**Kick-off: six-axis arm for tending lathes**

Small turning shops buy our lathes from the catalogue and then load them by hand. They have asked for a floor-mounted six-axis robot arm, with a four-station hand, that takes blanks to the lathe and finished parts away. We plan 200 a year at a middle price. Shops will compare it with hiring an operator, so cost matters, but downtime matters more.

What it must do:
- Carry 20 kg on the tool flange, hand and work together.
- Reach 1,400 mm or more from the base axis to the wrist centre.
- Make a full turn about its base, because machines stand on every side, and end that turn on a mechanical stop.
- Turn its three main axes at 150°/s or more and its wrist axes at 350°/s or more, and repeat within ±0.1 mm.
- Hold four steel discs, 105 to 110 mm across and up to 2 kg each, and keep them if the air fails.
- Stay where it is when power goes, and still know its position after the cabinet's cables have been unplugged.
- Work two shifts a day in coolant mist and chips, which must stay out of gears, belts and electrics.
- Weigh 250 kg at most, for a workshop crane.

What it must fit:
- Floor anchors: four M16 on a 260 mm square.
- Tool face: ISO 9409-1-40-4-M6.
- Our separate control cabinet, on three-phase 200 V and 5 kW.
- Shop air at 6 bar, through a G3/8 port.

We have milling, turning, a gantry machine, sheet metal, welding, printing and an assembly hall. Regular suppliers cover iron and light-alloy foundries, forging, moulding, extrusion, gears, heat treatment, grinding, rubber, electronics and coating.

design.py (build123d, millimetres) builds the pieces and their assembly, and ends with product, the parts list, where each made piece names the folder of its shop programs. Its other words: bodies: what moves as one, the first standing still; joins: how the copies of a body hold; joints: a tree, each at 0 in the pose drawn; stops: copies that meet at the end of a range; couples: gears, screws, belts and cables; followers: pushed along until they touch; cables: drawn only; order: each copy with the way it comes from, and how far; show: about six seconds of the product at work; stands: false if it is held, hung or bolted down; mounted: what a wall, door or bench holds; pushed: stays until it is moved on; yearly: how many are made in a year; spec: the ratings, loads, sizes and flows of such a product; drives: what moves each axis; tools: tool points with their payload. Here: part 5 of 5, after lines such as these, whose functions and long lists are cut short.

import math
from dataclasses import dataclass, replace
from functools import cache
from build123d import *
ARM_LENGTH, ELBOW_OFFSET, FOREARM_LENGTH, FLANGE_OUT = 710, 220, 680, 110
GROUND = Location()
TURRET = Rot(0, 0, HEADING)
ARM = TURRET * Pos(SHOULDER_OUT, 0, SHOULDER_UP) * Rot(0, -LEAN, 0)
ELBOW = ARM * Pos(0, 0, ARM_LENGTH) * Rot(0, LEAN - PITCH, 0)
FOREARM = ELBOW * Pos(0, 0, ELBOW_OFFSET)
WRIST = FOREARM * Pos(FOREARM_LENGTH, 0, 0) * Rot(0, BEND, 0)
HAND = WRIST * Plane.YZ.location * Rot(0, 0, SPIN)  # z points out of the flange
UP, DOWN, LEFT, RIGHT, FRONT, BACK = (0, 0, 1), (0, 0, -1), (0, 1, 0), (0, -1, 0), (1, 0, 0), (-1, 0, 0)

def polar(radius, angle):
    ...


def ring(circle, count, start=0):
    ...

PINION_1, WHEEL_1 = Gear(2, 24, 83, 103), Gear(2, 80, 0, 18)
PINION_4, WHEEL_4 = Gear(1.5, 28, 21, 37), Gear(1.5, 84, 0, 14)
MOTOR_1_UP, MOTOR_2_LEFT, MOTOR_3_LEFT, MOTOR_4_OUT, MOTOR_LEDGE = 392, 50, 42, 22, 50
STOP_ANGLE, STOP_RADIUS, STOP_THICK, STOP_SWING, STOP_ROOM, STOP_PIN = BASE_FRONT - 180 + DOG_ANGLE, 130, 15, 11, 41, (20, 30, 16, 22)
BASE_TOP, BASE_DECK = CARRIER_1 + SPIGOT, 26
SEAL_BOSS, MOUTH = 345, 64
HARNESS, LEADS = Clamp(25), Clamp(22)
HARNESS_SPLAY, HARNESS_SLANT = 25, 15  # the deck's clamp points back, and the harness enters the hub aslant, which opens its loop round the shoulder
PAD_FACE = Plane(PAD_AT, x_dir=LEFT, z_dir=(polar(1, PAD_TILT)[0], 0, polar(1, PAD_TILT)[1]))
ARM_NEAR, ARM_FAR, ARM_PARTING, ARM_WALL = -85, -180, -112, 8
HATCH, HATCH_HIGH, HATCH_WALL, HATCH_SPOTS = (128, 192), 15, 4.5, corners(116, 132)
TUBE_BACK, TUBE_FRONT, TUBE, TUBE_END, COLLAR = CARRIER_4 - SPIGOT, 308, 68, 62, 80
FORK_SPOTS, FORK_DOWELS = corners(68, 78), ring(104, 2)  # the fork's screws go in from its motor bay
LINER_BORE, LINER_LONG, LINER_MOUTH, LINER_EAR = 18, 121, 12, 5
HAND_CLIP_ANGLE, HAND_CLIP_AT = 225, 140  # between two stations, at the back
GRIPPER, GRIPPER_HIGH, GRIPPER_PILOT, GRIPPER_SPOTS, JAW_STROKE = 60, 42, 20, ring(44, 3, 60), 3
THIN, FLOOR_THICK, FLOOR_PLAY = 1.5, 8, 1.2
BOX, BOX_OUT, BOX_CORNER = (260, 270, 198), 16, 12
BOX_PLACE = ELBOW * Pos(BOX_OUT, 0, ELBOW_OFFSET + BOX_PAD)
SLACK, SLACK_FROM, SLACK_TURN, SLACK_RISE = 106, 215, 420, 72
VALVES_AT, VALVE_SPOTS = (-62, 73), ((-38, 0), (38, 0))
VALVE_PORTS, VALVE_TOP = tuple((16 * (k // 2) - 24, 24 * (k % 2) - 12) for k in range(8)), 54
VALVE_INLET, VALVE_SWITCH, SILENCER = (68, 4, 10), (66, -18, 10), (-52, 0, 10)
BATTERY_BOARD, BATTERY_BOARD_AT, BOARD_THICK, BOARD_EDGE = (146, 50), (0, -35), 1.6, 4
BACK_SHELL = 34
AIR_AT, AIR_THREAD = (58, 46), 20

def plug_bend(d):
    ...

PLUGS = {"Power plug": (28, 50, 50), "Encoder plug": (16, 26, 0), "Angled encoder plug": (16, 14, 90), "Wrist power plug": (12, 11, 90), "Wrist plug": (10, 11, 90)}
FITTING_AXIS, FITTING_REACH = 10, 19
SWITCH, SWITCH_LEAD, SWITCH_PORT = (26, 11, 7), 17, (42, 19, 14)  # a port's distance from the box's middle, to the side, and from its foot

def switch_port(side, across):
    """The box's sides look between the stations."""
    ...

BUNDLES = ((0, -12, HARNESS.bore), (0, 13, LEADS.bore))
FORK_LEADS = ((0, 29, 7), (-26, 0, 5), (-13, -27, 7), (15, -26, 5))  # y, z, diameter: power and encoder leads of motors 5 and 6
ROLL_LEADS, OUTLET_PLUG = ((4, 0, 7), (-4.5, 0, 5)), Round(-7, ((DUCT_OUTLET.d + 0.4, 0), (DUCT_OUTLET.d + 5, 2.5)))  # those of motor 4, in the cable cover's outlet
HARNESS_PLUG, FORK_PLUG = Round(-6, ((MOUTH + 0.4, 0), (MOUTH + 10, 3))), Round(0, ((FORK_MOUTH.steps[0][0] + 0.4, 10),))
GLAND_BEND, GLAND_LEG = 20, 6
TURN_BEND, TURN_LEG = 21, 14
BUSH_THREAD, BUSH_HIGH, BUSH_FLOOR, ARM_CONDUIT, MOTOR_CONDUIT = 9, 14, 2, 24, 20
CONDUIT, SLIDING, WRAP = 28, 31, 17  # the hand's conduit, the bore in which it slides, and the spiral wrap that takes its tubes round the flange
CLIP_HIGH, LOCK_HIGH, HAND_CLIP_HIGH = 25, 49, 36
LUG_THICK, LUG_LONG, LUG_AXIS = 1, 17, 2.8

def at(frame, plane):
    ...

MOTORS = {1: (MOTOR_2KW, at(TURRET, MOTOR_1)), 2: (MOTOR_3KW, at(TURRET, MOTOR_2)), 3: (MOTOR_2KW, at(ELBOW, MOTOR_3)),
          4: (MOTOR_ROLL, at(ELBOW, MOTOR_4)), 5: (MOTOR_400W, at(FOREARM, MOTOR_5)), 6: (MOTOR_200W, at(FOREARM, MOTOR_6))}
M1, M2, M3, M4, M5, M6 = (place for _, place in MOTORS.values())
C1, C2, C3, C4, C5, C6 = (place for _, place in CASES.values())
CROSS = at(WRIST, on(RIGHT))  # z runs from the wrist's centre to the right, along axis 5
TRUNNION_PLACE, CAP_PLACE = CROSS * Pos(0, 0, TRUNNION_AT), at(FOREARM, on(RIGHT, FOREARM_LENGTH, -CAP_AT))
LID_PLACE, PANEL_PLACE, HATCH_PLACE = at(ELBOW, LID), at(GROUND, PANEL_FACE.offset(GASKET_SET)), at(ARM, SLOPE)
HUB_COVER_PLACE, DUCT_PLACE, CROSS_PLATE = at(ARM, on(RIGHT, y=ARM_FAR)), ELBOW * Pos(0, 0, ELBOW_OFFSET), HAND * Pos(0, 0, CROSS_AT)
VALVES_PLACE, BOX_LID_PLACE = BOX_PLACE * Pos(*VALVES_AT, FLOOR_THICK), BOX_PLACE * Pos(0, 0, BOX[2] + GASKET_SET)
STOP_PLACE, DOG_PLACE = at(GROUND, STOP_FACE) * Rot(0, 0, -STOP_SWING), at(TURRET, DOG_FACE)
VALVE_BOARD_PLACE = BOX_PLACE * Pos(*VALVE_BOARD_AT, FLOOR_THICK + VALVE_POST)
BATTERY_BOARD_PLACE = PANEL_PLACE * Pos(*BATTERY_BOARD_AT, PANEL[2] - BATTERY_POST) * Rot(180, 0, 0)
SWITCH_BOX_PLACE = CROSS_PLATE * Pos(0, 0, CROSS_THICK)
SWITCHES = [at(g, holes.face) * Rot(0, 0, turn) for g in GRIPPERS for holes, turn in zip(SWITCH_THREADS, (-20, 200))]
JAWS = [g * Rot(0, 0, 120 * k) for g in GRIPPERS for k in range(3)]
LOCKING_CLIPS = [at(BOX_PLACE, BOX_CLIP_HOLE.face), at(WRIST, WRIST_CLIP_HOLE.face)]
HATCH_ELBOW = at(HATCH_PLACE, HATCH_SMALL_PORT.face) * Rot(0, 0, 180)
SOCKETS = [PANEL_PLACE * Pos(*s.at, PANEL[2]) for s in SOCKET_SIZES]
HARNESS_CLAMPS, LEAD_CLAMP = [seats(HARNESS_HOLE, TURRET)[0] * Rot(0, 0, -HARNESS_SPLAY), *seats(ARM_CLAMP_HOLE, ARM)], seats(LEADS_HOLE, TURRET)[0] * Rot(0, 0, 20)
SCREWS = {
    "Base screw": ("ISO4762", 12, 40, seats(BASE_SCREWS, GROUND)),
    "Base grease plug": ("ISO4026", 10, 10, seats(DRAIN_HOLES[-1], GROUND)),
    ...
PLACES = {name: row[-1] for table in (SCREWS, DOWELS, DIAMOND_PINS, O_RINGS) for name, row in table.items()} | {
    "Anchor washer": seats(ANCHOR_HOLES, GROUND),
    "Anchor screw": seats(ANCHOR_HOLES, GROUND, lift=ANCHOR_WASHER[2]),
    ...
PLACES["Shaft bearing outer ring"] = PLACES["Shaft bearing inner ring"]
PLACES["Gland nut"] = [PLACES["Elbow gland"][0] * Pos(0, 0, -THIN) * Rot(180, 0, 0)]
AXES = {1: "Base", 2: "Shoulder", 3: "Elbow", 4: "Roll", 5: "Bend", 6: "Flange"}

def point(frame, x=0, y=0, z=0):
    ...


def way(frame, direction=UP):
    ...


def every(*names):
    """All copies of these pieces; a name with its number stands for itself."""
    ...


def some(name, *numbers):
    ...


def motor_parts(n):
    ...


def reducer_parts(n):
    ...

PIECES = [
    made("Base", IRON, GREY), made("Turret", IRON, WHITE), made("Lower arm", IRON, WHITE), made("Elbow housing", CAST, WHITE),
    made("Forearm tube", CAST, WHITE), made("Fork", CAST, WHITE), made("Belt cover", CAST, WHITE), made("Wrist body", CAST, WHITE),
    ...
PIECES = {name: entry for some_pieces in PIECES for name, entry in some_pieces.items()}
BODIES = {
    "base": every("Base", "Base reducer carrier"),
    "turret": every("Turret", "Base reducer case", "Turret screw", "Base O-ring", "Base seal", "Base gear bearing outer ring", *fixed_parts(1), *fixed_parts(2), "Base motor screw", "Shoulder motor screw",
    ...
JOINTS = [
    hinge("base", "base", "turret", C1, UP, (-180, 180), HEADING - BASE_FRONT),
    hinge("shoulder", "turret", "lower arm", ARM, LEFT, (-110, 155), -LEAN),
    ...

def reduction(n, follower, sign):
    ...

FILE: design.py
COUPLES = [
    reduction(1, "base gear", 1), {"follows": "base rotor", "drive": "base gear", "ratio": WHEEL_1.teeth / PINION_1.teeth, "between": every("Base pinion", "Base centre gear")},
    reduction(2, "shoulder rotor", -1), reduction(3, "elbow rotor", 1),
    reduction(4, "roll gear", 1), {"follows": "roll rotor", "drive": "roll gear", "ratio": WHEEL_4.teeth / PINION_4.teeth, "between": every("Roll pinion", "Roll centre gear")},
    reduction(5, "bend input", -1), {"follows": "bend rotor", "drive": "bend input", "between": some("Pulley", 1, 2), "belt": "Bend belt-1"},
    reduction(6, "flange input", -1), {"follows": "cross shaft", "drive": "flange input", "ratio": -1, "between": some("Mitre gear", 1, 2)},
    # The cross shaft also turns with the bend, which motor 6 makes up for ("with" in its drive); this couple leaves that share out
    {"follows": "flange rotor", "drive": "cross shaft", "between": some("Pulley", 3, 4), "belt": "Flange belt-1"},
]

# Rated and peak torque: the motor's through the gearing at 80%, or the reducer's own limit where that is lower.
RATINGS = {1: (620, 1870, 197), 2: (1000, 2500, 175), 3: (412, 1029, 187), 4: (82, 245, 400), 5: (44, 96, 400), 6: (21, 44, 600)}
DRIVES = [{"joint": AXES[n].lower(), "by": every(*motor_parts(n)[:2]), "rated": rated, "peak": peak, "speed": speed, "brake": True} | ({"with": "bend"} if n == 6 else {})
          for n, (rated, peak, speed) in RATINGS.items()]
# One piston moves a gripper's three jaws together. Each jaw is listed with its share, as a drive of its own
DRIVES += [{"joint": f"jaw {k + 1}", "by": [f"Gripper-{k // 3 + 1}", f"Gripper jaw-{k + 1}"], "rated": 110, "peak": 130, "speed": 60} for k in range(len(JAWS))]

# The outer rings of the gear, pinion and wrist bearings have no join: they float in H7 seats, and their balls keep them over the pressed inner rings.
JOINS = [
    *([a, b, "press"] for a, b in (
        ("Base seal-1", "Turret-1"), ("Roll seal-1", "Gear lid-1"), ("Cross shaft seal-1", "Trunnion-1"), ("Harness grommet-1", "Turret-1"), ("Fork grommet-1", "Fork-1"), ("Zero hole plug-1", "Fork-1"), ("Elbow hub cap-1", "Lower arm-1"), ("Small grommet-1", "Cable cover-1"),
        ("Pinion bearing inner ring-1", "Base pinion-1"), ("Shaft bearing outer ring-1", "Trunnion-1"), ("Shaft bearing outer ring-2", "Trunnion-1"),
        ("Base gear bearing inner ring-1", "Base centre gear-1"), ("Roll gear bearing inner ring-1", "Roll centre gear-1"), ("Wrist bearing inner ring-1", "Trunnion-1"),
        ("Shaft bearing inner ring-1", "Cross shaft-1"), ("Shaft bearing inner ring-2", "Cross shaft-1"),
        ("Base dowel-1", "Base-1"), ("Shoulder dowel-1", "Shoulder reducer carrier-1"), ("Elbow dowel-1", "Elbow reducer carrier-1"), ("Roll dowel-1", "Roll reducer carrier-1"),
        ("Lid dowel-1", "Elbow housing-1"), ("Lid diamond pin-1", "Elbow housing-1"), ("Bend dowel-1", "Wrist body-1"), ("Flange dowel-1", "Tool flange-1"),
        ("Fork dowel-1", "Forearm tube-1"), ("Fork diamond pin-1", "Forearm tube-1"), ("Hand dowel-1", "Tool flange-1"), ("Hand dowel-2", "Adapter-1"))),
    *([*every(motor_parts(n)[-1], motor_parts(n)[0]), "press"] for n in AXES if MOTORS[n][0].seal),
    *([post, "Connector plate-1", "press"] for post in every("Battery board post")),
    *([nut, "Box top-1", "press"] for nut in every("Box nut")),
    *([plug, "Lower arm-1", "press"] for plug in every("Port plug")),
    *([key, shaft, "press"] for key, shaft in zip(every("Pulley key", "Mitre key"), every("Bend motor rotor", "Bend reducer wave generator", "Flange motor rotor", "Cross shaft", "Cross shaft", "Flange reducer wave generator"))),
    ["Box top-1", "Box wall-1", "weld"],  # a TIG corner seam, ground flush
    *([a, b, "snap"] for a, b in (("Large grommet-1", "Box wall-1"), ("Hub grommet-1", "Hub cover-1"), ("Blind grommet-1", "Box wall-1"))),
]


# ---------------------------------------------------------------- order of assembly
def first(*names):
    return [{"put": every(*names)}]


def put(names, frame, direction, travel):
    names = [names] if isinstance(names, str) else names
    return [{"put": names if names[0].startswith("@") else every(*names), "from": way(frame, direction), "travel": travel}]


def fit(name, *numbers, travel=None, direction=UP):
    """Copies that go in along their own axes: one step for each way."""
    travel, steps = travel or SCREWS[name][2] + 12, {}
    for n in numbers or range(1, len(PLACES[name]) + 1):
        steps.setdefault(tuple(round(v, 5) for v in way(PLACES[name][n - 1], direction)), []).append(f"{name}-{n}")
    return [{"put": names, "from": list(toward), "travel": travel} for toward, names in steps.items()]


def fit_from_beside(name, travel, frame):
    """Copies that come in toward the z axis of this frame, and then go down their own axes."""
    steps = []
    for copy, place in zip(every(name), PLACES[name]):
        x, y, _ = (frame.inverse() * place).position
        steps.append({"put": [copy], "path": [way(place, (0, 0, travel)), way(frame, (2 * x, 2 * y, 0))]})
    return steps


def through_bay(n):
    """A screw of the fork comes in by the window on its side, and goes back into its hole."""
    y, z = FORK_SPOTS[n - 1]
    return [{"put": [f"Fork screw-{n}"], "path": [way(FOREARM, move) for move in ((SCREWS["Fork screw"][2] + 10, 0, 0), (0, 0, -z), (0, 3 * y, 0))]}]


def group(name, *steps):
    return [{"group": name, "steps": [step for some_steps in steps for step in some_steps]}]


def rings(name, n=1):
    return [f"{name} inner ring-{n}", f"{name} outer ring-{n}"]


def belt_drive(n, motor, wrist):
    """The wrist's pulley, the belt, and then the motor's pulley, which slides into the belt's loop."""
    out = MOTORS[n][1]
    return (put(f"Pulley-{wrist}", out, UP, 30) + fit("Pulley screw", wrist, travel=20) + put(f"{AXES[n]} belt", out, UP, 30)
            + put(f"Pulley-{motor}", out, UP, 30) + fit("Pulley screw", motor, travel=20))


def wrist_motor(n, plate):
    name, place = f"{AXES[n].lower()} motor", MOTORS[n][1]
    return (group(name, first(*motor_parts(n)), put(f"Motor plate-{plate}", place, UP, 40), fit(f"{AXES[n]} motor screw"), fit("Pulley spacer", plate, travel=35), fit("Pulley key", 2 * plate - 1, travel=8),
                  fit("Wrist power plug", n - 3, travel=12), fit("Wrist plug", n - 3, travel=12))
            + put("@" + name, place, UP, 150) + fit("Plate screw", *range(4 * plate - 3, 4 * plate + 1)))

ORDER = [step for steps in (
    first("Base"), fit("Base dowel", travel=30), fit("Drain O-ring", travel=15), fit("Base grease plug"), put("Swing stop", STOP_PLACE, UP, 30), put("Stop pin", STOP_PLACE, UP, 60), put("Base cable tube", GROUND, UP, 40), fit("Base tube O-ring", travel=160),
    group("base reducer", first(*reducer_parts(1)), put("Base centre gear", C1, UP, 20), fit("Base gear screw"), put(rings("Base gear bearing"), C1, UP, 15)),
    group("turret", first("Turret"), put("Base seal", C1, DOWN, 80), fit("Base O-ring", travel=10, direction=DOWN),
          put("@base reducer", C1, DOWN, 70), fit("Turret screw")),
    put("@turret", GROUND, UP, 160), fit("Base screw"), fit("Turret grease plug"), fit("Eye bolt", travel=25), put("Stop dog", DOG_PLACE, UP, 30), fit("Dog screw"), put("Shoulder pad", at(TURRET, PAD_FACE), UP, 20),
    put("Harness grommet", TURRET, UP, 70), fit("Harness clamp", 1, travel=15), fit("Lead clamp", travel=15), fit("Harness screw", 1, 3, travel=50),
    group("base pinion", first("Base pinion"), put(rings("Pinion bearing"), M1, DOWN, 75)),
    group("base motor", first(*motor_parts(1)), put("@base pinion", M1, UP, 60), fit("Base pinion screw")),
    fit("Motor O-ring", 1, 2, travel=10, direction=DOWN), put("@base motor", M1, DOWN, 120), fit("Base motor screw"),
    fit("Shoulder O-ring", travel=60, direction=DOWN), put(reducer_parts(2), C2, DOWN, 130), fit("Shoulder case screw"),
    put(motor_parts(2), M2, DOWN, 70), fit("Shoulder motor screw"), fit("Shoulder gear screw", travel=100), fit("Shoulder dowel", travel=20),
    fit("Power plug", 1, 2, travel=20), fit("Encoder plug", travel=15),
    fit("Shoulder hub O-ring", travel=15, direction=DOWN), put("Lower arm", ARM, RIGHT, 60), fit("Shoulder screw", travel=130), put("Buffer plate", ARM, LEFT, 20), fit("Buffer", travel=20), fit("Buffer screw", 1, 2, travel=50),
    fit("Harness clamp", 2, travel=100), fit("Harness screw", 2, travel=110),
    group("roll motor", first(*motor_parts(4)), put("Roll pinion", M4, UP, 35), fit("Roll pinion screw")),
    group("gear lid", first("Gear lid"), put("Roll seal", LID_PLACE, UP, 25), fit("Roll motor O-ring", travel=10, direction=DOWN),
          put("@roll motor", M4, DOWN, 55), fit("Roll motor screw")),
    group("elbow", first("Elbow housing"), fit("Elbow O-ring", travel=50, direction=DOWN), put(reducer_parts(3), C3, DOWN, 90), fit("Elbow case screw"),
          fit("Motor O-ring", 3, travel=90, direction=DOWN), put(motor_parts(3), M3, DOWN, 140), fit("Elbow motor screw"), fit("Elbow gear screw", travel=60), fit("Elbow dowel", travel=20),
          fit("Roll O-ring", travel=60, direction=DOWN), put(reducer_parts(4), C4, DOWN, 90), fit("Roll case screw", travel=70), put("Roll centre gear", C4, UP, 40), fit("Roll gear screw"),
          put(rings("Roll gear bearing"), C4, UP, 20), fit("Lid dowel", travel=20, direction=DOWN), fit("Lid diamond pin", travel=20), put("@gear lid", LID_PLACE, DOWN, 170), fit("Lid screw", travel=150), fit("Roll grease plug"),
          fit("Wrist power plug", 1, travel=12), fit("Wrist plug", 1, travel=12),
          fit("Elbow grease plug"), fit("Stop buffer", travel=20), fit("Buffer screw", 3, travel=50)),
    fit("Elbow hub O-ring", travel=15), put("@elbow", ELBOW, LEFT, 80), fit("Elbow screw", travel=110), fit("Arm grease plug", travel=110), fit("Power plug", 3, travel=20), fit("Angled encoder plug", travel=15),
    group("roll tube", first("Roll cable tube"), fit("Roll tube O-ring", travel=120)),
    put("@roll tube", C4, DOWN, 120), fit("Roll dowel", travel=25), put("Forearm tube", FOREARM, FRONT, 30), fit("Tube screw", travel=230),
    put("Cable liner", LID_PLACE, DOWN, LINER_LONG + 10), fit("Liner screw"),
    group("fork", first("Fork"), put("Fork grommet", FOREARM, BACK, 20)), fit("Fork dowel", travel=20), fit("Fork diamond pin", travel=20), put("@fork", FOREARM, FRONT, 30), [step for n in range(1, 5) for step in through_bay(n)],
    group("wrist body", first("Wrist body"), fit("Bend dowel", travel=25), fit("Bend hub O-ring", travel=20), fit("Wrist grease plug")),
    put("@wrist body", FOREARM, FRONT, 140), put(reducer_parts(5), C5, UP, 50), fit("Bend case screw"), fit("Wrist screw", travel=120), fit("Pulley key", 2, travel=8),
    # The first bearing is pressed on the bare shaft, and into the trunnion by its outer ring. A sleeve presses both rings of the second at once, with shaft and trunnion on a stepped anvil.
    group("cross shaft", first("Cross shaft"), put(rings("Shaft bearing", 1), CROSS, UP, 55)),
    group("trunnion", first("Trunnion"), put("Cross shaft seal", CROSS, DOWN, 30), put("@cross shaft", CROSS, DOWN, 70), put(rings("Shaft bearing", 2), CROSS, UP, 30),
          fit("Mitre key", 1, travel=6), put("Mitre gear-1", CROSS, DOWN, 30), fit("Mitre screw", 1, travel=15), fit("Pulley key", 4, travel=8), fit("Trunnion O-ring", travel=25, direction=DOWN)),
    put("@trunnion", CROSS, UP, 70), fit("Trunnion screw", travel=50),
    put(rings("Wrist bearing"), CAP_PLACE, UP, 50), put("Bearing cap", CAP_PLACE, UP, 50), fit("Cap screw"),
    group("flange reducer", first(*reducer_parts(6)), fit("Mitre key", 2, travel=6), put("Mitre gear-2", C6, UP, 30), fit("Mitre screw", 2, travel=15)),
    group("tool flange", first("Tool flange"), fit("Flange dowel", travel=15)),
    fit("Flange O-ring", travel=10, direction=DOWN), put("@flange reducer", C6, DOWN, 70), fit("Flange case screw"), put("@tool flange", HAND, UP, 15), fit("Flange screw"),
    wrist_motor(5, 1), wrist_motor(6, 2), belt_drive(5, 1, 2), belt_drive(6, 3, 4),
    put("Zero hole plug", FOREARM, RIGHT, 30), fit("Cover gasket", travel=30), fit("Belt cover", travel=30), fit("Cover screw"), fit("Conduit clip", travel=15), fit("Clip screw", 1, 2, travel=60),
    group("hub cover", first("Hub cover"), fit("Hub grommet", travel=10)), put("@hub cover", HUB_COVER_PLACE, UP, 20), fit("Hub cover screw"),
    group("hatch", first("Hatch"), fit("Conduit bush", 2, travel=15), fit("Conduit elbow", travel=15), fit("Small conduit bush", travel=15)), put("Elbow hub cap", ARM, RIGHT, 40), put("@hatch", HATCH_PLACE, UP, 25), fit("Hatch screw"), fit("Conduit bush", 1, travel=15), fit("Port plug", travel=15),
    group("cable cover", first("Cable cover"), fit("Small grommet", travel=15), fit("Elbow gland", 2, travel=15)),
    group("box floor", first("Box floor"), fit("Valve board post", travel=15), put("@cable cover", BOX_PLACE, DOWN, 20), fit("Cable cover screw"),
          fit("Locking clip", 1, travel=15), fit("Clip screw", 4, travel=85),
          put("Valve manifold", BOX_PLACE, UP, 20), fit("Valve screw"), put("Valve board", BOX_PLACE, UP, 20), fit("Valve board screw")),
    put("@box floor", BOX_PLACE, BACK, 260), fit("Floor screw"),
    group("box top", first("Box top"), fit("Box nut", travel=10)),
    group("box", first("Box wall"), put("@box top", BOX_PLACE, UP, 20), fit("Large grommet", travel=10), fit("Elbow gland", 1, travel=15), fit("Gland nut", travel=15), put("Blind grommet", BOX_PLACE, LEFT, 10)),
    put("@box", BOX_PLACE, UP, 140), fit("Box screw"),
    put("Lid gasket", BOX_PLACE, UP, 10), put("Box lid", BOX_PLACE, UP, 10), fit("Box lid screw"),
    group("connector plate", first("Connector plate"), fit("Battery board post", travel=15, direction=DOWN), put(["Power socket", "Wrist socket", "Signal socket", "Air inlet"], PANEL_PLACE, UP, 30), fit("Power socket screw"),
          fit("Wrist socket screw"), fit("Signal socket screw"), put("Air inlet nut", PANEL_PLACE, DOWN, 25), fit("Earth washer", 1, travel=25), fit("Earth lug", travel=25), fit("Earth washer", 2, travel=25), fit("Earth screw"),
          put("Battery board", PANEL_PLACE, DOWN, 30), fit("Battery board screw")),
    put("Panel gasket", PANEL_PLACE, UP, 10), put("@connector plate", PANEL_PLACE, UP, 50), fit("Panel screw"), fit_from_beside("Anchor washer", 10, GROUND), fit_from_beside("Anchor screw", 70, GROUND),
    fit("Hand dowel", 1, travel=15), put("Adapter", HAND, UP, 15), fit("Hand dowel", 2, travel=15),
    group("hand", first("Cross plate"), *(put([f"Gripper-{n}", *some("Gripper jaw", 3 * n - 2, 3 * n - 1, 3 * n)], HAND, UP, 15) for n in (1, 2, 3, 4)), fit("Gripper screw"),
          fit("Air fitting", travel=10), fit("Jaw switch", travel=10), fit("Switch screw"), put(["Gold finger", "Red finger"], HAND, UP, 10), fit("Finger screw")),
    put("@hand", HAND, UP, 20), fit("Hand screw"), put("Switch box", HAND, UP, 40), fit("Switch box screw"),
    fit("Hand clip", travel=15), fit("Locking clip", 2, travel=15), fit("Clip screw", 3, 5, travel=85),
) for step in steps]

# ---------------------------------------------------------------- cables
FRAMES = {"base": GROUND, "turret": TURRET, "lower arm": ARM, "elbow": ELBOW, "forearm": FOREARM, "wrist": WRIST, "hand": HAND}
SLEEVE, ORANGE, AIR = "black rubber", "#f08a3c plastic", "#3f74c8 plastic"
# The plugs on the two boards
ENCODER_SOCKETS, ENCODER_TRUNK, VALVES_IN, VALVES_OUT = tuple((x, -18) for x in (-55, -35, -15, 15, 35, 55)), (48, -6), (20, 20), (-20, 20)


def via(body, *points, frame=None):
    return [(body, ((frame or FRAMES[body]) * Pos(p)).position, None) for p in points]


def port(body, place, x=0, y=0, z=0, direction=UP):
    """A point that a cable passes in a set direction."""
    return [(body, (place * Pos(x, y, z)).position, Vector(way(place, direction)).normalized())]


def plug_end(body, name, n):
    d, long, bend = PLUGS[name]
    return port(body, PLACES[name][n - 1] * Pos(plug_bend(d), 0, long) * Rot(0, bend, 0), -plug_bend(d), direction=DOWN)


def headed(*parts):
    """Gives each point the direction of the circle through it and its two neighbours."""
    stations = [station for part in parts for station in part]
    points = [p for _, p, _ in stations]
    return [(body, p, toward or ((p - points[k - 1]) / (p - points[k - 1]).length ** 2 + (points[k + 1] - p) / (points[k + 1] - p).length ** 2).normalized())
            for k, (body, p, toward) in enumerate(stations)]


def beside(stations, u, v):
    """The same way, moved aside without a twist."""
    moved, across = [], Vector(way(TURRET, FRONT))
    for body, p, toward in stations:
        across = (across - toward * across.dot(toward)).normalized()
        moved.append((body, p + across * u + toward.cross(across) * v, toward))
    return moved


def cable(d, finish, *parts):
    return {"d": d, "finish": finish, "through": [[body, [round(v, 1) for v in p], [round(v, 3) for v in toward]] for body, p, toward in headed(*parts)]}


def backward(stations):
    return [(body, p, -toward) for body, p, toward in stations[::-1]]


def from_socket(k, pin):
    return port("base", SOCKETS[k], *PINS[k][pin], -BACK_SHELL, DOWN)


def from_board(spot):
    return port("base", BATTERY_BOARD_PLACE, *spot, BOARD_THICK + 7)


def through_clamp(body, place, size, direction, run_on):
    x, _, z = size.centre
    return [station for y in (-6, run_on) for station in port(body, place, x, y * direction[1], z, direction)]


def up_axis_1(bundle, u, v):
    """A lead's slack loop in the base, and its way up the cable tube."""
    x, y, _ = BUNDLES[bundle]
    return backward(beside(BASE_LOOP, x + u, -y - v))


def into_gland(place, x=0, y=0, angle=90):
    return port("elbow", place * Pos(GLAND_BEND, 0, 3) * Rot(0, angle, 0), x - GLAND_BEND, y, direction=DOWN)


def through_gland(place, x, y):
    """A lead that leaves the conduit's end and follows the gland's bend."""
    return [station for angle in (90, 45, 0) for station in into_gland(place, x, y, angle)]


def along_axis_4(lead):
    """Through the liner, round a slack coil in the forearm tube, and to one of the holes in the fork's grommet."""
    y, z, d = FORK_LEADS[lead]
    slot, start, hole = (LINER_BORE - d) / 2 - 1.2, 45 + 90 * lead, math.degrees(math.atan2(z, y)) % 360
    wound = 360 * COIL_TURNS + hole - start - 240
    coil = [(COIL_FROM + COIL_PITCH * angle / 360, *polar(COIL, start + 150 + angle)) for angle in (wound * k / 24 for k in range(25))]
    return (port("elbow", FOREARM, MOTOR_4_OUT - LINER_EAR - 4, *polar(slot, start), FRONT) + port("forearm", FOREARM, MOTOR_4_OUT + LINER_LONG, *polar(slot, start), FRONT)
            + via("forearm", *((COIL_FROM - before, *polar(radius, start + angle)) for before, radius, angle in ((33, 10, 35), (19, 20, 70), (7, 34, 107))), *coil, (TUBE_FRONT - 34, *polar(COIL - 8, hole - 45)))
            + [station for x in (TUBE_FRONT, TUBE_FRONT + 31) for station in port("forearm", FOREARM, x, y, z, FRONT)])


def out_of_cover(lead):
    return [station for z in (OUTLET_PLUG.start - 3, OUTLET_PLUG.outside[-1][1]) for station in port("elbow", ROLL_INLET, *ROLL_LEADS[lead][:2], z)]


def in_clip(body, clip, high, *along, y=0, z=0):
    return [station for x in along for station in port(body, clip, x, y, high + z, FRONT)]


def hand_tube(k):
    """Out of the wrap, and in a loop under the switch box to its fitting."""
    slot, fitting = HAND_SLOTS[k], PLACES["Air fitting"][k]
    top, foot = (HAND.inverse() * place for place in (HAND_CLIP * Pos(0, slot[0], HAND_CLIP_HIGH + slot[1]), fitting * Pos(0, -FITTING_REACH, FITTING_AXIS)))
    top, foot = top.position, foot.position
    loop = [(*tuple(top + (foot - top) * share)[:2], foot.Z + drop) for share, drop in ((0.1, HAND_SAG[k] - 15), (0.45, HAND_SAG[k]), (1 - 13 / (foot - top).length, 17))]
    return in_clip("hand", HAND_CLIP, HAND_CLIP_HIGH, 8, 42, y=slot[0], z=slot[1]) + via("hand", *loop) + port("hand", fitting, 0, -FITTING_REACH, FITTING_AXIS, LEFT)


def arm_conduit(bush, *parts):
    return headed(*(port("lower arm", bush, 0, 0, z) for z in (BUSH_FLOOR, BUSH_HIGH)), *parts)


def arm_branch(bush, conduit, *parts):
    """The harness's way from the turret into one of the three conduits at the top of the lower arm."""
    return headed(ARM_WAY, *parts, port("lower arm", bush, 0, 0, -BUSH_THREAD), conduit[:-1])


def arm_lead(d, finish, start, slot, branch, conduit_slot, *onward):
    return cable(d, finish, start, up_axis_1(0, *slot), beside(ARM_WAY, *slot), beside(branch, *conduit_slot)[len(ARM_WAY):], *onward)


def turret_lead(start, slot):
    return start + up_axis_1(1, *slot) + beside(MOTOR_WAY, *slot)


(SIDE_BUSH, HATCH_BUSH), (BACK_BUSH,) = PLACES["Conduit bush"], PLACES["Small conduit bush"]
BOX_INLET, WRIST_INLET, ROLL_INLET = *PLACES["Elbow gland"], *PLACES["Small grommet"]
MOTOR_3_END = PLACES["Power plug"][2] * Pos(plug_bend(28), 0, 50) * Rot(0, 50, 0) * Pos(-plug_bend(28), 0)
PINS = (ring(26, 4), ring(12, 2), ring(12, 3))
# The leads lie one turn round the inside of the base, so that the half turn of axis 1 spreads over 0.8 m or more
BASE_LOOP = headed(port("base", GROUND, z=BASE_TOP - BASE_DECK, direction=DOWN), port("base", GROUND, z=140, direction=DOWN),
                   via("base", (-6, 26, 80), (-54, 33, 43), (-97, -14, 36), (-53, -85, 61), (35, -85, 88)), port("base", GROUND, 90, 0, 112, LEFT))
OVER_AXIS_1 = [port("turret", TURRET, x, y, SEAL_BOSS + HARNESS_PLUG.start - 2) + port("turret", TURRET, x, y, SEAL_BOSS + 3) for x, y, _ in BUNDLES]
MOTOR_WAY = headed(OVER_AXIS_1[1], via("turret", (-8, 30, 401)), through_clamp("turret", LEAD_CLAMP, LEADS, LEFT, 6))
ARM_WAY = headed(OVER_AXIS_1[0], via("turret", (16, -22, 381), (49, -44, 384), (78, -72, 353)), through_clamp("turret", HARNESS_CLAMPS[0], HARNESS, RIGHT, 6),
                 via("turret", (41, -177, 337), (4, -232, 334), (-9, -292, 355), (14, -335, 398), (62, -339, 442), (111, -302, 465), (144, -246, 471)),
                 port("lower arm", ARM, y=ARM_FAR - THIN, direction=(0, *polar(1, HARNESS_SLANT))),
                 via("lower arm", (0, -134, 32), (1, -116, 86), (3, -136, 160)), through_clamp("lower arm", HARNESS_CLAMPS[1], HARNESS, RIGHT, 6), port("lower arm", ARM, 4, -145, 400))
# Over the elbow's whole range the loop to motor 3, 560 mm, bends no tighter than R 70, the loop to the box, 860 mm, than R 74, and the wrist's than R 90.
# The box's loop passes behind the plug of motor 3, over that motor's loop, so that the two part as the forearm rises, and it swings over the motor's end.
MOTOR_3_LOOP = arm_conduit(BACK_BUSH, via("elbow", (-55, -99, -175), (-81, -87, -218), (-129, -79, -236), (-177, -62, -219), (-194, -32, -177), (-171, 2, -141), (-125, 30, -132), (-77, 53, -142), (-34, 84, -146)),
                           plug_end("elbow", "Power plug", 3))
BOX_LOOP = arm_conduit(SIDE_BUSH, via("elbow", (2, 11, -123), (-26, 91, -119), (-17, 174, -116), (31, 240, -91), (85, 285, -45), (127, 296, 27), (144, 272, 105), (141, 228, 177), (129, 181, 247)), into_gland(BOX_INLET))
WRIST_LOOP = arm_conduit(HATCH_BUSH, via("elbow", (59, -242, -22), (108, -269, -37), (169, -254, -72), (207, -165, -91), (187, -92, -47), (146, -76, 37), (79, -119, 135)), into_gland(WRIST_INLET))
ELBOWS_WAY = [station for elbow in PLACES["Conduit elbow"] for angle in (0, 45, 90) for station in port("lower arm", elbow * Pos(TURN_BEND, 0, 3) * Rot(0, angle, 0), -TURN_BEND)]
TO_MOTOR_3 = arm_branch(BACK_BUSH, MOTOR_3_LOOP, via("lower arm", (-30, -122, 520)), port("lower arm", HATCH_ELBOW, z=-HATCH_HIGH), ELBOWS_WAY)
TO_BOX = arm_branch(SIDE_BUSH, BOX_LOOP, via("lower arm", (2, -150, 506), (2, -138, 566)))
TO_WRIST = arm_branch(HATCH_BUSH, WRIST_LOOP, via("lower arm", (32, -131, 521), (19, -103, 599)))
# The leads of motors 5 and 6 lie free for 1.2 m between gland and grommet, 170 degrees of roll a metre, and their coil takes most of that by opening and closing
COIL, COIL_FROM, COIL_PITCH, COIL_TURNS = 46, 192, 25, 3
# From the gland of the cable cover on: the power leads of motors 4 to 6, of which the two that stay inside leave their black sleeves there, and their encoders' leads
WRIST_POWER = (through_gland(WRIST_INLET, -3, -7) + via("elbow", (-38, -30, 232), (-42, 28, 214)) + out_of_cover(0) + plug_end("elbow", "Wrist power plug", 1),
               through_gland(WRIST_INLET, -3, 7) + via("elbow", (-17, -15, 234)) + along_axis_4(0) + plug_end("forearm", "Wrist power plug", 2),
               through_gland(WRIST_INLET, -7.5, 0) + via("elbow", (-16, -20, 227)) + along_axis_4(2) + via("forearm", (386, -15, -41), (497, -15, -43), (526, -15, -32)) + plug_end("forearm", "Wrist power plug", 3))
WRIST_SIGNALS = (through_gland(WRIST_INLET, 4, -6) + via("elbow", (-44, -34, 222), (-51, 26, 207)) + out_of_cover(1) + via("elbow", (-57, 47, 149), (-76, 47, 139)) + plug_end("elbow", "Wrist plug", 1),
                 through_gland(WRIST_INLET, 4, 6) + via("elbow", (-12, -24, 231)) + along_axis_4(1) + plug_end("forearm", "Wrist plug", 2),
                 through_gland(WRIST_INLET, 1, 0) + via("elbow", (-20, -13, 220)) + along_axis_4(3) + via("forearm", (386, 20, -41), (499, 27, -43), (526, 33, -32)) + plug_end("forearm", "Wrist plug", 3))
POWER_1, POWER_2 = turret_lead(from_socket(0, 0), (-5.5, 0)), turret_lead(from_socket(0, 1), (5.5, 0))
ORANGE_1, ORANGE_2 = port("turret", TURRET, -174, 106, 412, (-0.9, -0.45, 0)), port("turret", TURRET, 22, 155, 535, (0.5, -0.05, 0.85))  # where their black sleeves end
# The conduit to the hand is locked in the box and on the wrist's neck, and slides in the fork's two clips.
(BOX_CLIP, WRIST_CLIP), (HAND_CLIP,) = LOCKING_CLIPS, PLACES["Hand clip"]
HAND_CONDUIT = headed(in_clip("elbow", BOX_CLIP, LOCK_HIGH, -14, 9),
                      via("elbow", *((*polar(SLACK, SLACK_FROM + SLACK_TURN * k / 12), FLOOR_THICK + LOCK_HIGH + SLACK_RISE * k / 12) for k in range(1, 13)), (66, -72, 132), (102, -26, 122), frame=BOX_PLACE),
                      port("elbow", BOX_PLACE, BOX[0] / 2, 0, 110, (0.78, 0.42, -0.46)), via("elbow", (180, 28, 156), frame=FOREARM), via("forearm", (226, 46, 112), (282, 43, 96)),
                      *(in_clip("forearm", clip, CLIP_HIGH, -9, 9) for clip in PLACES["Conduit clip"]),
                      via("forearm", (553, 36, 124), (633, 29, 125), (708, 21, 84)), via("wrist", (-12, 9, 79)), in_clip("wrist", WRIST_CLIP, LOCK_HIGH, -9, 46))
# From its end the tubes and the switches' lead go half a slack turn round the far side of the flange, in a spiral wrap
HAND_WRAP = headed(HAND_CONDUIT[-1:], via("wrist", (127, -14, 83), (139, -67, 57), (131, -92, 5), (108, -75, -29), (109, -25, -62)), in_clip("hand", HAND_CLIP, HAND_CLIP_HIGH, -7, 8))
TUBE_SLOTS, HAND_SAG = ring(12, 8), (24, 20, 22, 26, 20, 22, 22, 20)
HAND_SLOTS = [polar(6, angle) for angle in (247, 202, 337, 292, 22, 67, 112, 157)]

# Electrics. The cabinet holds the six servo drivers, the supplies and the stop circuit; the arm's cables end at three sockets on the base.
#   Motor rail   200 V, three-phase from each driver. Each motor's lead has six cores: three phases, two for the brake, and earth.
#                Axes 1 to 3 and the earth lead take 19 of the power socket's 29 contacts. Peak, for 3 s: 54 A (axis 2) on its 80 A contacts and 33 A (axes 1, 3) on its 46 A contacts,
#                2.5 mm2 cores and 60 A plugs. Axes 4 to 6 take 18 of the wrist socket's 19: 7.8 A (axes 4, 5) and 4.5 A (axis 6) on 13 A contacts,
#                0.5 mm2 cores and 8 A plugs, which no encoder socket takes. Each driver trips on overload, behind the cabinet's breaker.
#   Brake rail   24 V, 4 A, one relay output for each brake (0.9 A on axes 1 to 3, 0.35 A on axes 4 to 6), two cores in each motor's power lead.
#   Encoder rail 5 V, 0.15 A from each driver, with its RS-485 pair: 24 of the signal socket's contacts, and one lead from there to the battery board.
#                The board hands these four cores on to each encoder's lead and adds two, 3.6 V at 0.1 mA, which keep the turn counts with the cabinet's cables off.
#   Valve rail   24 V, 0.3 A and four controller outputs, signal socket to valve board, which switches the manifold's four coils.
#                Two more cores of that lead go to the pressure switch, on which the controller halts below 4.5 bar,
#                and ten to the switch box on the hand: 24 V, its return, and the eight jaw switches' signals to the controller's inputs.
#   Air          6 bar from the inlet on the base through a non-return valve to the manifold, and two tubes from each valve to its gripper.
#                A valve at rest grips, and the gripper's spring keeps the grip without air, so that neither a stop nor a burst hose opens the jaws.
#   Stop         The buttons on cabinet and pendant, and the switch on the fence's gate, open two channels: both drop the drivers' contactors and safe-torque-off inputs,
#                and the brake rail, so that all six spring brakes close. A lock holds the gate shut until the arm stands still.
#   Earth        From the power socket to the lug on the connector plate, and a core in each power lead to the motor's frame.
# Each lead is made and tested on the bench, with its plug at one end and crimp contacts at the other. It is drawn in from the motor toward the base,
# where its contacts click into the back of the socket, or into its keyed housing on the battery board; a release tool frees them, so that one lead can be changed by itself.
# In the power socket's 80 A and 46 A contacts a reducing sleeve fills the barrel round the core, and is crimped with it
CABLES = [
    # drivers 1 and 2: motor and brake; then their encoders
    cable(11, SLEEVE, POWER_1, via("turret", (-101, 140, 423)), ORANGE_1),
    cable(11, ORANGE, ORANGE_1, via("turret", (-251, 72, 425), (-256, 48, 457)), plug_end("turret", "Power plug", 1)),
    cable(11, SLEEVE, POWER_2, via("turret", (-29, 163, 453)), ORANGE_2),
    cable(11, ORANGE, ORANGE_2, via("turret", (50, 158, 581), (85, 160, 617), (117, 156, 621)), plug_end("turret", "Power plug", 2)),
    cable(6, SLEEVE, turret_lead(from_board(ENCODER_SOCKETS[0]), (0, 7)), via("turret", (-80, 135, 402), (-148, 95, 450), (-225, 35, 480), (-239, 10, 532)), plug_end("turret", "Encoder plug", 1)),
    cable(6, SLEEVE, turret_lead(from_board(ENCODER_SOCKETS[1]), (0, -7)), via("turret", (-19, 152, 453), (71, 188, 551), (120, 219, 596)), plug_end("turret", "Encoder plug", 2)),
    # driver 3: the conduit, motor and brake, and the encoder
    cable(MOTOR_CONDUIT, SLEEVE, MOTOR_3_LOOP),
    arm_lead(10, SLEEVE, from_socket(0, 2), (1.4, 7.1), TO_MOTOR_3, (-3, 0), MOTOR_3_LOOP[-1:]),
    arm_lead(6, SLEEVE, from_board(ENCODER_SOCKETS[2]), (-6.6, 6.5), TO_MOTOR_3, (5, 0), port("elbow", MOTOR_3_END, 0, -6, 20, (0, -0.3, -1)), via("elbow", (18, 126, -126), (14, 157, -96)), plug_end("elbow", "Angled encoder plug", 1)),
    # to the box: the conduit, the air, the valve board's lead and its branch to the pressure switch; then the coils' lead
    cable(ARM_CONDUIT, SLEEVE, BOX_LOOP),
    arm_lead(8, AIR, port("base", PANEL_PLACE, *AIR_AT, -16, DOWN), (5.7, -5.9), TO_BOX, (3.5, 0),
             through_gland(BOX_INLET, -6, -2), via("elbow", (80, 92, 32), frame=BOX_PLACE), port("elbow", VALVES_PLACE, *VALVE_INLET, BACK)),
    arm_lead(6, SLEEVE, from_socket(1, 1), (-0.5, -9.2), TO_BOX, (-4.5, 0),
             through_gland(BOX_INLET, -1, 6), via("elbow", (80, 21, 60), (57, -49, 58), frame=BOX_PLACE), port("elbow", VALVE_BOARD_PLACE, *VALVES_IN, BOARD_THICK + 7, DOWN)),
    cable(4, SLEEVE, through_gland(BOX_INLET, 3, -5), via("elbow", (76, 68, 24), frame=BOX_PLACE), port("elbow", VALVES_PLACE, *VALVE_SWITCH, BACK)),
    cable(6, SLEEVE, port("elbow", VALVE_BOARD_PLACE, *VALVES_OUT, BOARD_THICK + 7), via("elbow", (-12, -68, 56), (-54, -36, 52), frame=BOX_PLACE), port("elbow", VALVES_PLACE, 8, -48, 36, LEFT)),
    # drivers 4 to 6: the conduit, motors and brakes, and the encoders
    cable(ARM_CONDUIT, SLEEVE, WRIST_LOOP),
    *(arm_lead(7, SLEEVE, from_socket(2, k), slot, TO_WRIST, polar(4.1, 180 + 120 * k), WRIST_POWER[k][:1]) for k, slot in enumerate(((-8.7, 0.3), (-6.2, -6.2), (-1.5, -1)))),
    cable(7, SLEEVE, WRIST_POWER[0]), *(cable(7, ORANGE, lead) for lead in WRIST_POWER[1:]),
    *(arm_lead(5, SLEEVE, from_board(ENCODER_SOCKETS[3 + k]), slot, TO_WRIST, polar(7, 120 * k), WRIST_SIGNALS[k]) for k, slot in enumerate(((4.9, 0.5), (9.7, -0.8), (8.6, 4.5)))),
    # the earth lead, and the encoders' twelve pairs from the battery board to the signal socket
    cable(4, "#7fae3a plastic", from_socket(0, 3), via("base", (32, 87, 102), (14, 104, 78), (11, 135, 87)), port("base", *PLACES["Earth lug"], 4 - LUG_LONG, 0, LUG_AXIS, FRONT)),
    cable(9, SLEEVE, from_board(ENCODER_TRUNK), via("base", (-41, 94, 86), (-26, 91, 123)), backward(from_socket(1, 0))),
    # the sleeve of the harness, from the turret's grommet round the shoulder to its clamp in the lower arm
    cable(HARNESS.bore, SLEEVE, ARM_WAY[1:-1]),
    # to the hand: the conduit and the wrap, the eight air tubes at both their ends, the switches' branch of the valve lead at both its ends, and the eight switches' own leads
    cable(CONDUIT, SLEEVE, HAND_CONDUIT), cable(WRAP, SLEEVE, HAND_WRAP),
    *(cable(4, SLEEVE, port("elbow", VALVES_PLACE, *valve, VALVE_TOP), via("elbow", (VALVES_AT[0] + valve[0] - 2, VALVES_AT[1] + valve[1] - 20, 82 + valve[1] / 4), (-84 + valve[0] / 2, 8, 76 + valve[1] / 4), frame=BOX_PLACE),
            in_clip("elbow", BOX_CLIP, LOCK_HIGH, -34, -14, y=slot[0], z=slot[1])) for valve, slot in zip(VALVE_PORTS, TUBE_SLOTS)),
    *(cable(4, SLEEVE, hand_tube(k)) for k in range(len(HAND_SLOTS))),
    cable(5, SLEEVE, through_gland(BOX_INLET, 5, 1), via("elbow", (70, 60, 44), (-10, 8, 44), (-88, 6, 50), frame=BOX_PLACE), in_clip("elbow", BOX_CLIP, LOCK_HIGH, -34, -14)),
    cable(5, SLEEVE, in_clip("hand", HAND_CLIP, HAND_CLIP_HIGH, 8, 26), port("hand", SWITCH_BOX_PLACE * switch_port(HAND_CLIP_ANGLE // 90, 0), direction=DOWN)),
    *(cable(3, SLEEVE, port("hand", switch, SWITCH_LEAD, 0, SWITCH[2] / 2, FRONT), port("hand", SWITCH_BOX_PLACE * switch_port(k // 2 - k % 2, 2 * (k % 2) - 1), direction=DOWN)) for k, switch in enumerate(SWITCHES)),
]

JAW_NAMES = [f"jaw {k + 1}" for k in range(len(JAWS))]
product = {
    "name": "Six-axis industrial robot arm",
    "yearly": 200,
    "pieces": PIECES,
    "bodies": BODIES,
    "joins": JOINS,
    "joints": JOINTS,
    "couples": COUPLES,
    "followers": [{"joint": "swing stop", "between": every("Swing stop", "Stop dog"), "pushed": True}],
    "stops": [{"joint": "swing stop", "at": end, "between": every("Swing stop", "Base")} for end in (0, 2 * STOP_SWING)],
    "drives": DRIVES,
    # The 20 kg are all that hangs on the tool flange: the hand and its work.
    "tools": [{"on": "Tool flange-1", "at": point(HAND, z=FLANGE_OUT), "payload_kg": 20}],
    "cables": CABLES,
    "order": ORDER,
    "show": [{"move": {"base": 50, "shoulder": 70, "elbow": -15, "bend": -42} | dict.fromkeys(JAW_NAMES, JAW_STROKE), "seconds": 1.5},
             {"move": dict.fromkeys(JAW_NAMES, -JAW_STROKE), "seconds": 0.4},
             {"move": {"base": -60, "shoulder": 35, "elbow": -10, "roll": 90, "bend": -25}, "seconds": 1.6},
             {"move": {"flange": -90}, "seconds": 0.8},
             {"move": dict.fromkeys(JAW_NAMES, JAW_STROKE), "seconds": 0.4},
             {"move": dict.fromkeys([*(name.lower() for name in AXES.values()), *JAW_NAMES], 0), "seconds": 1.5}],
    "stands": False,
    "mounted": every("Base", "Anchor screw"),
    "spec": {"grams": 215000, "volts": 200, "watts": 5000, "mates": [["Tool flange-1", "PCD 40"]]},
}
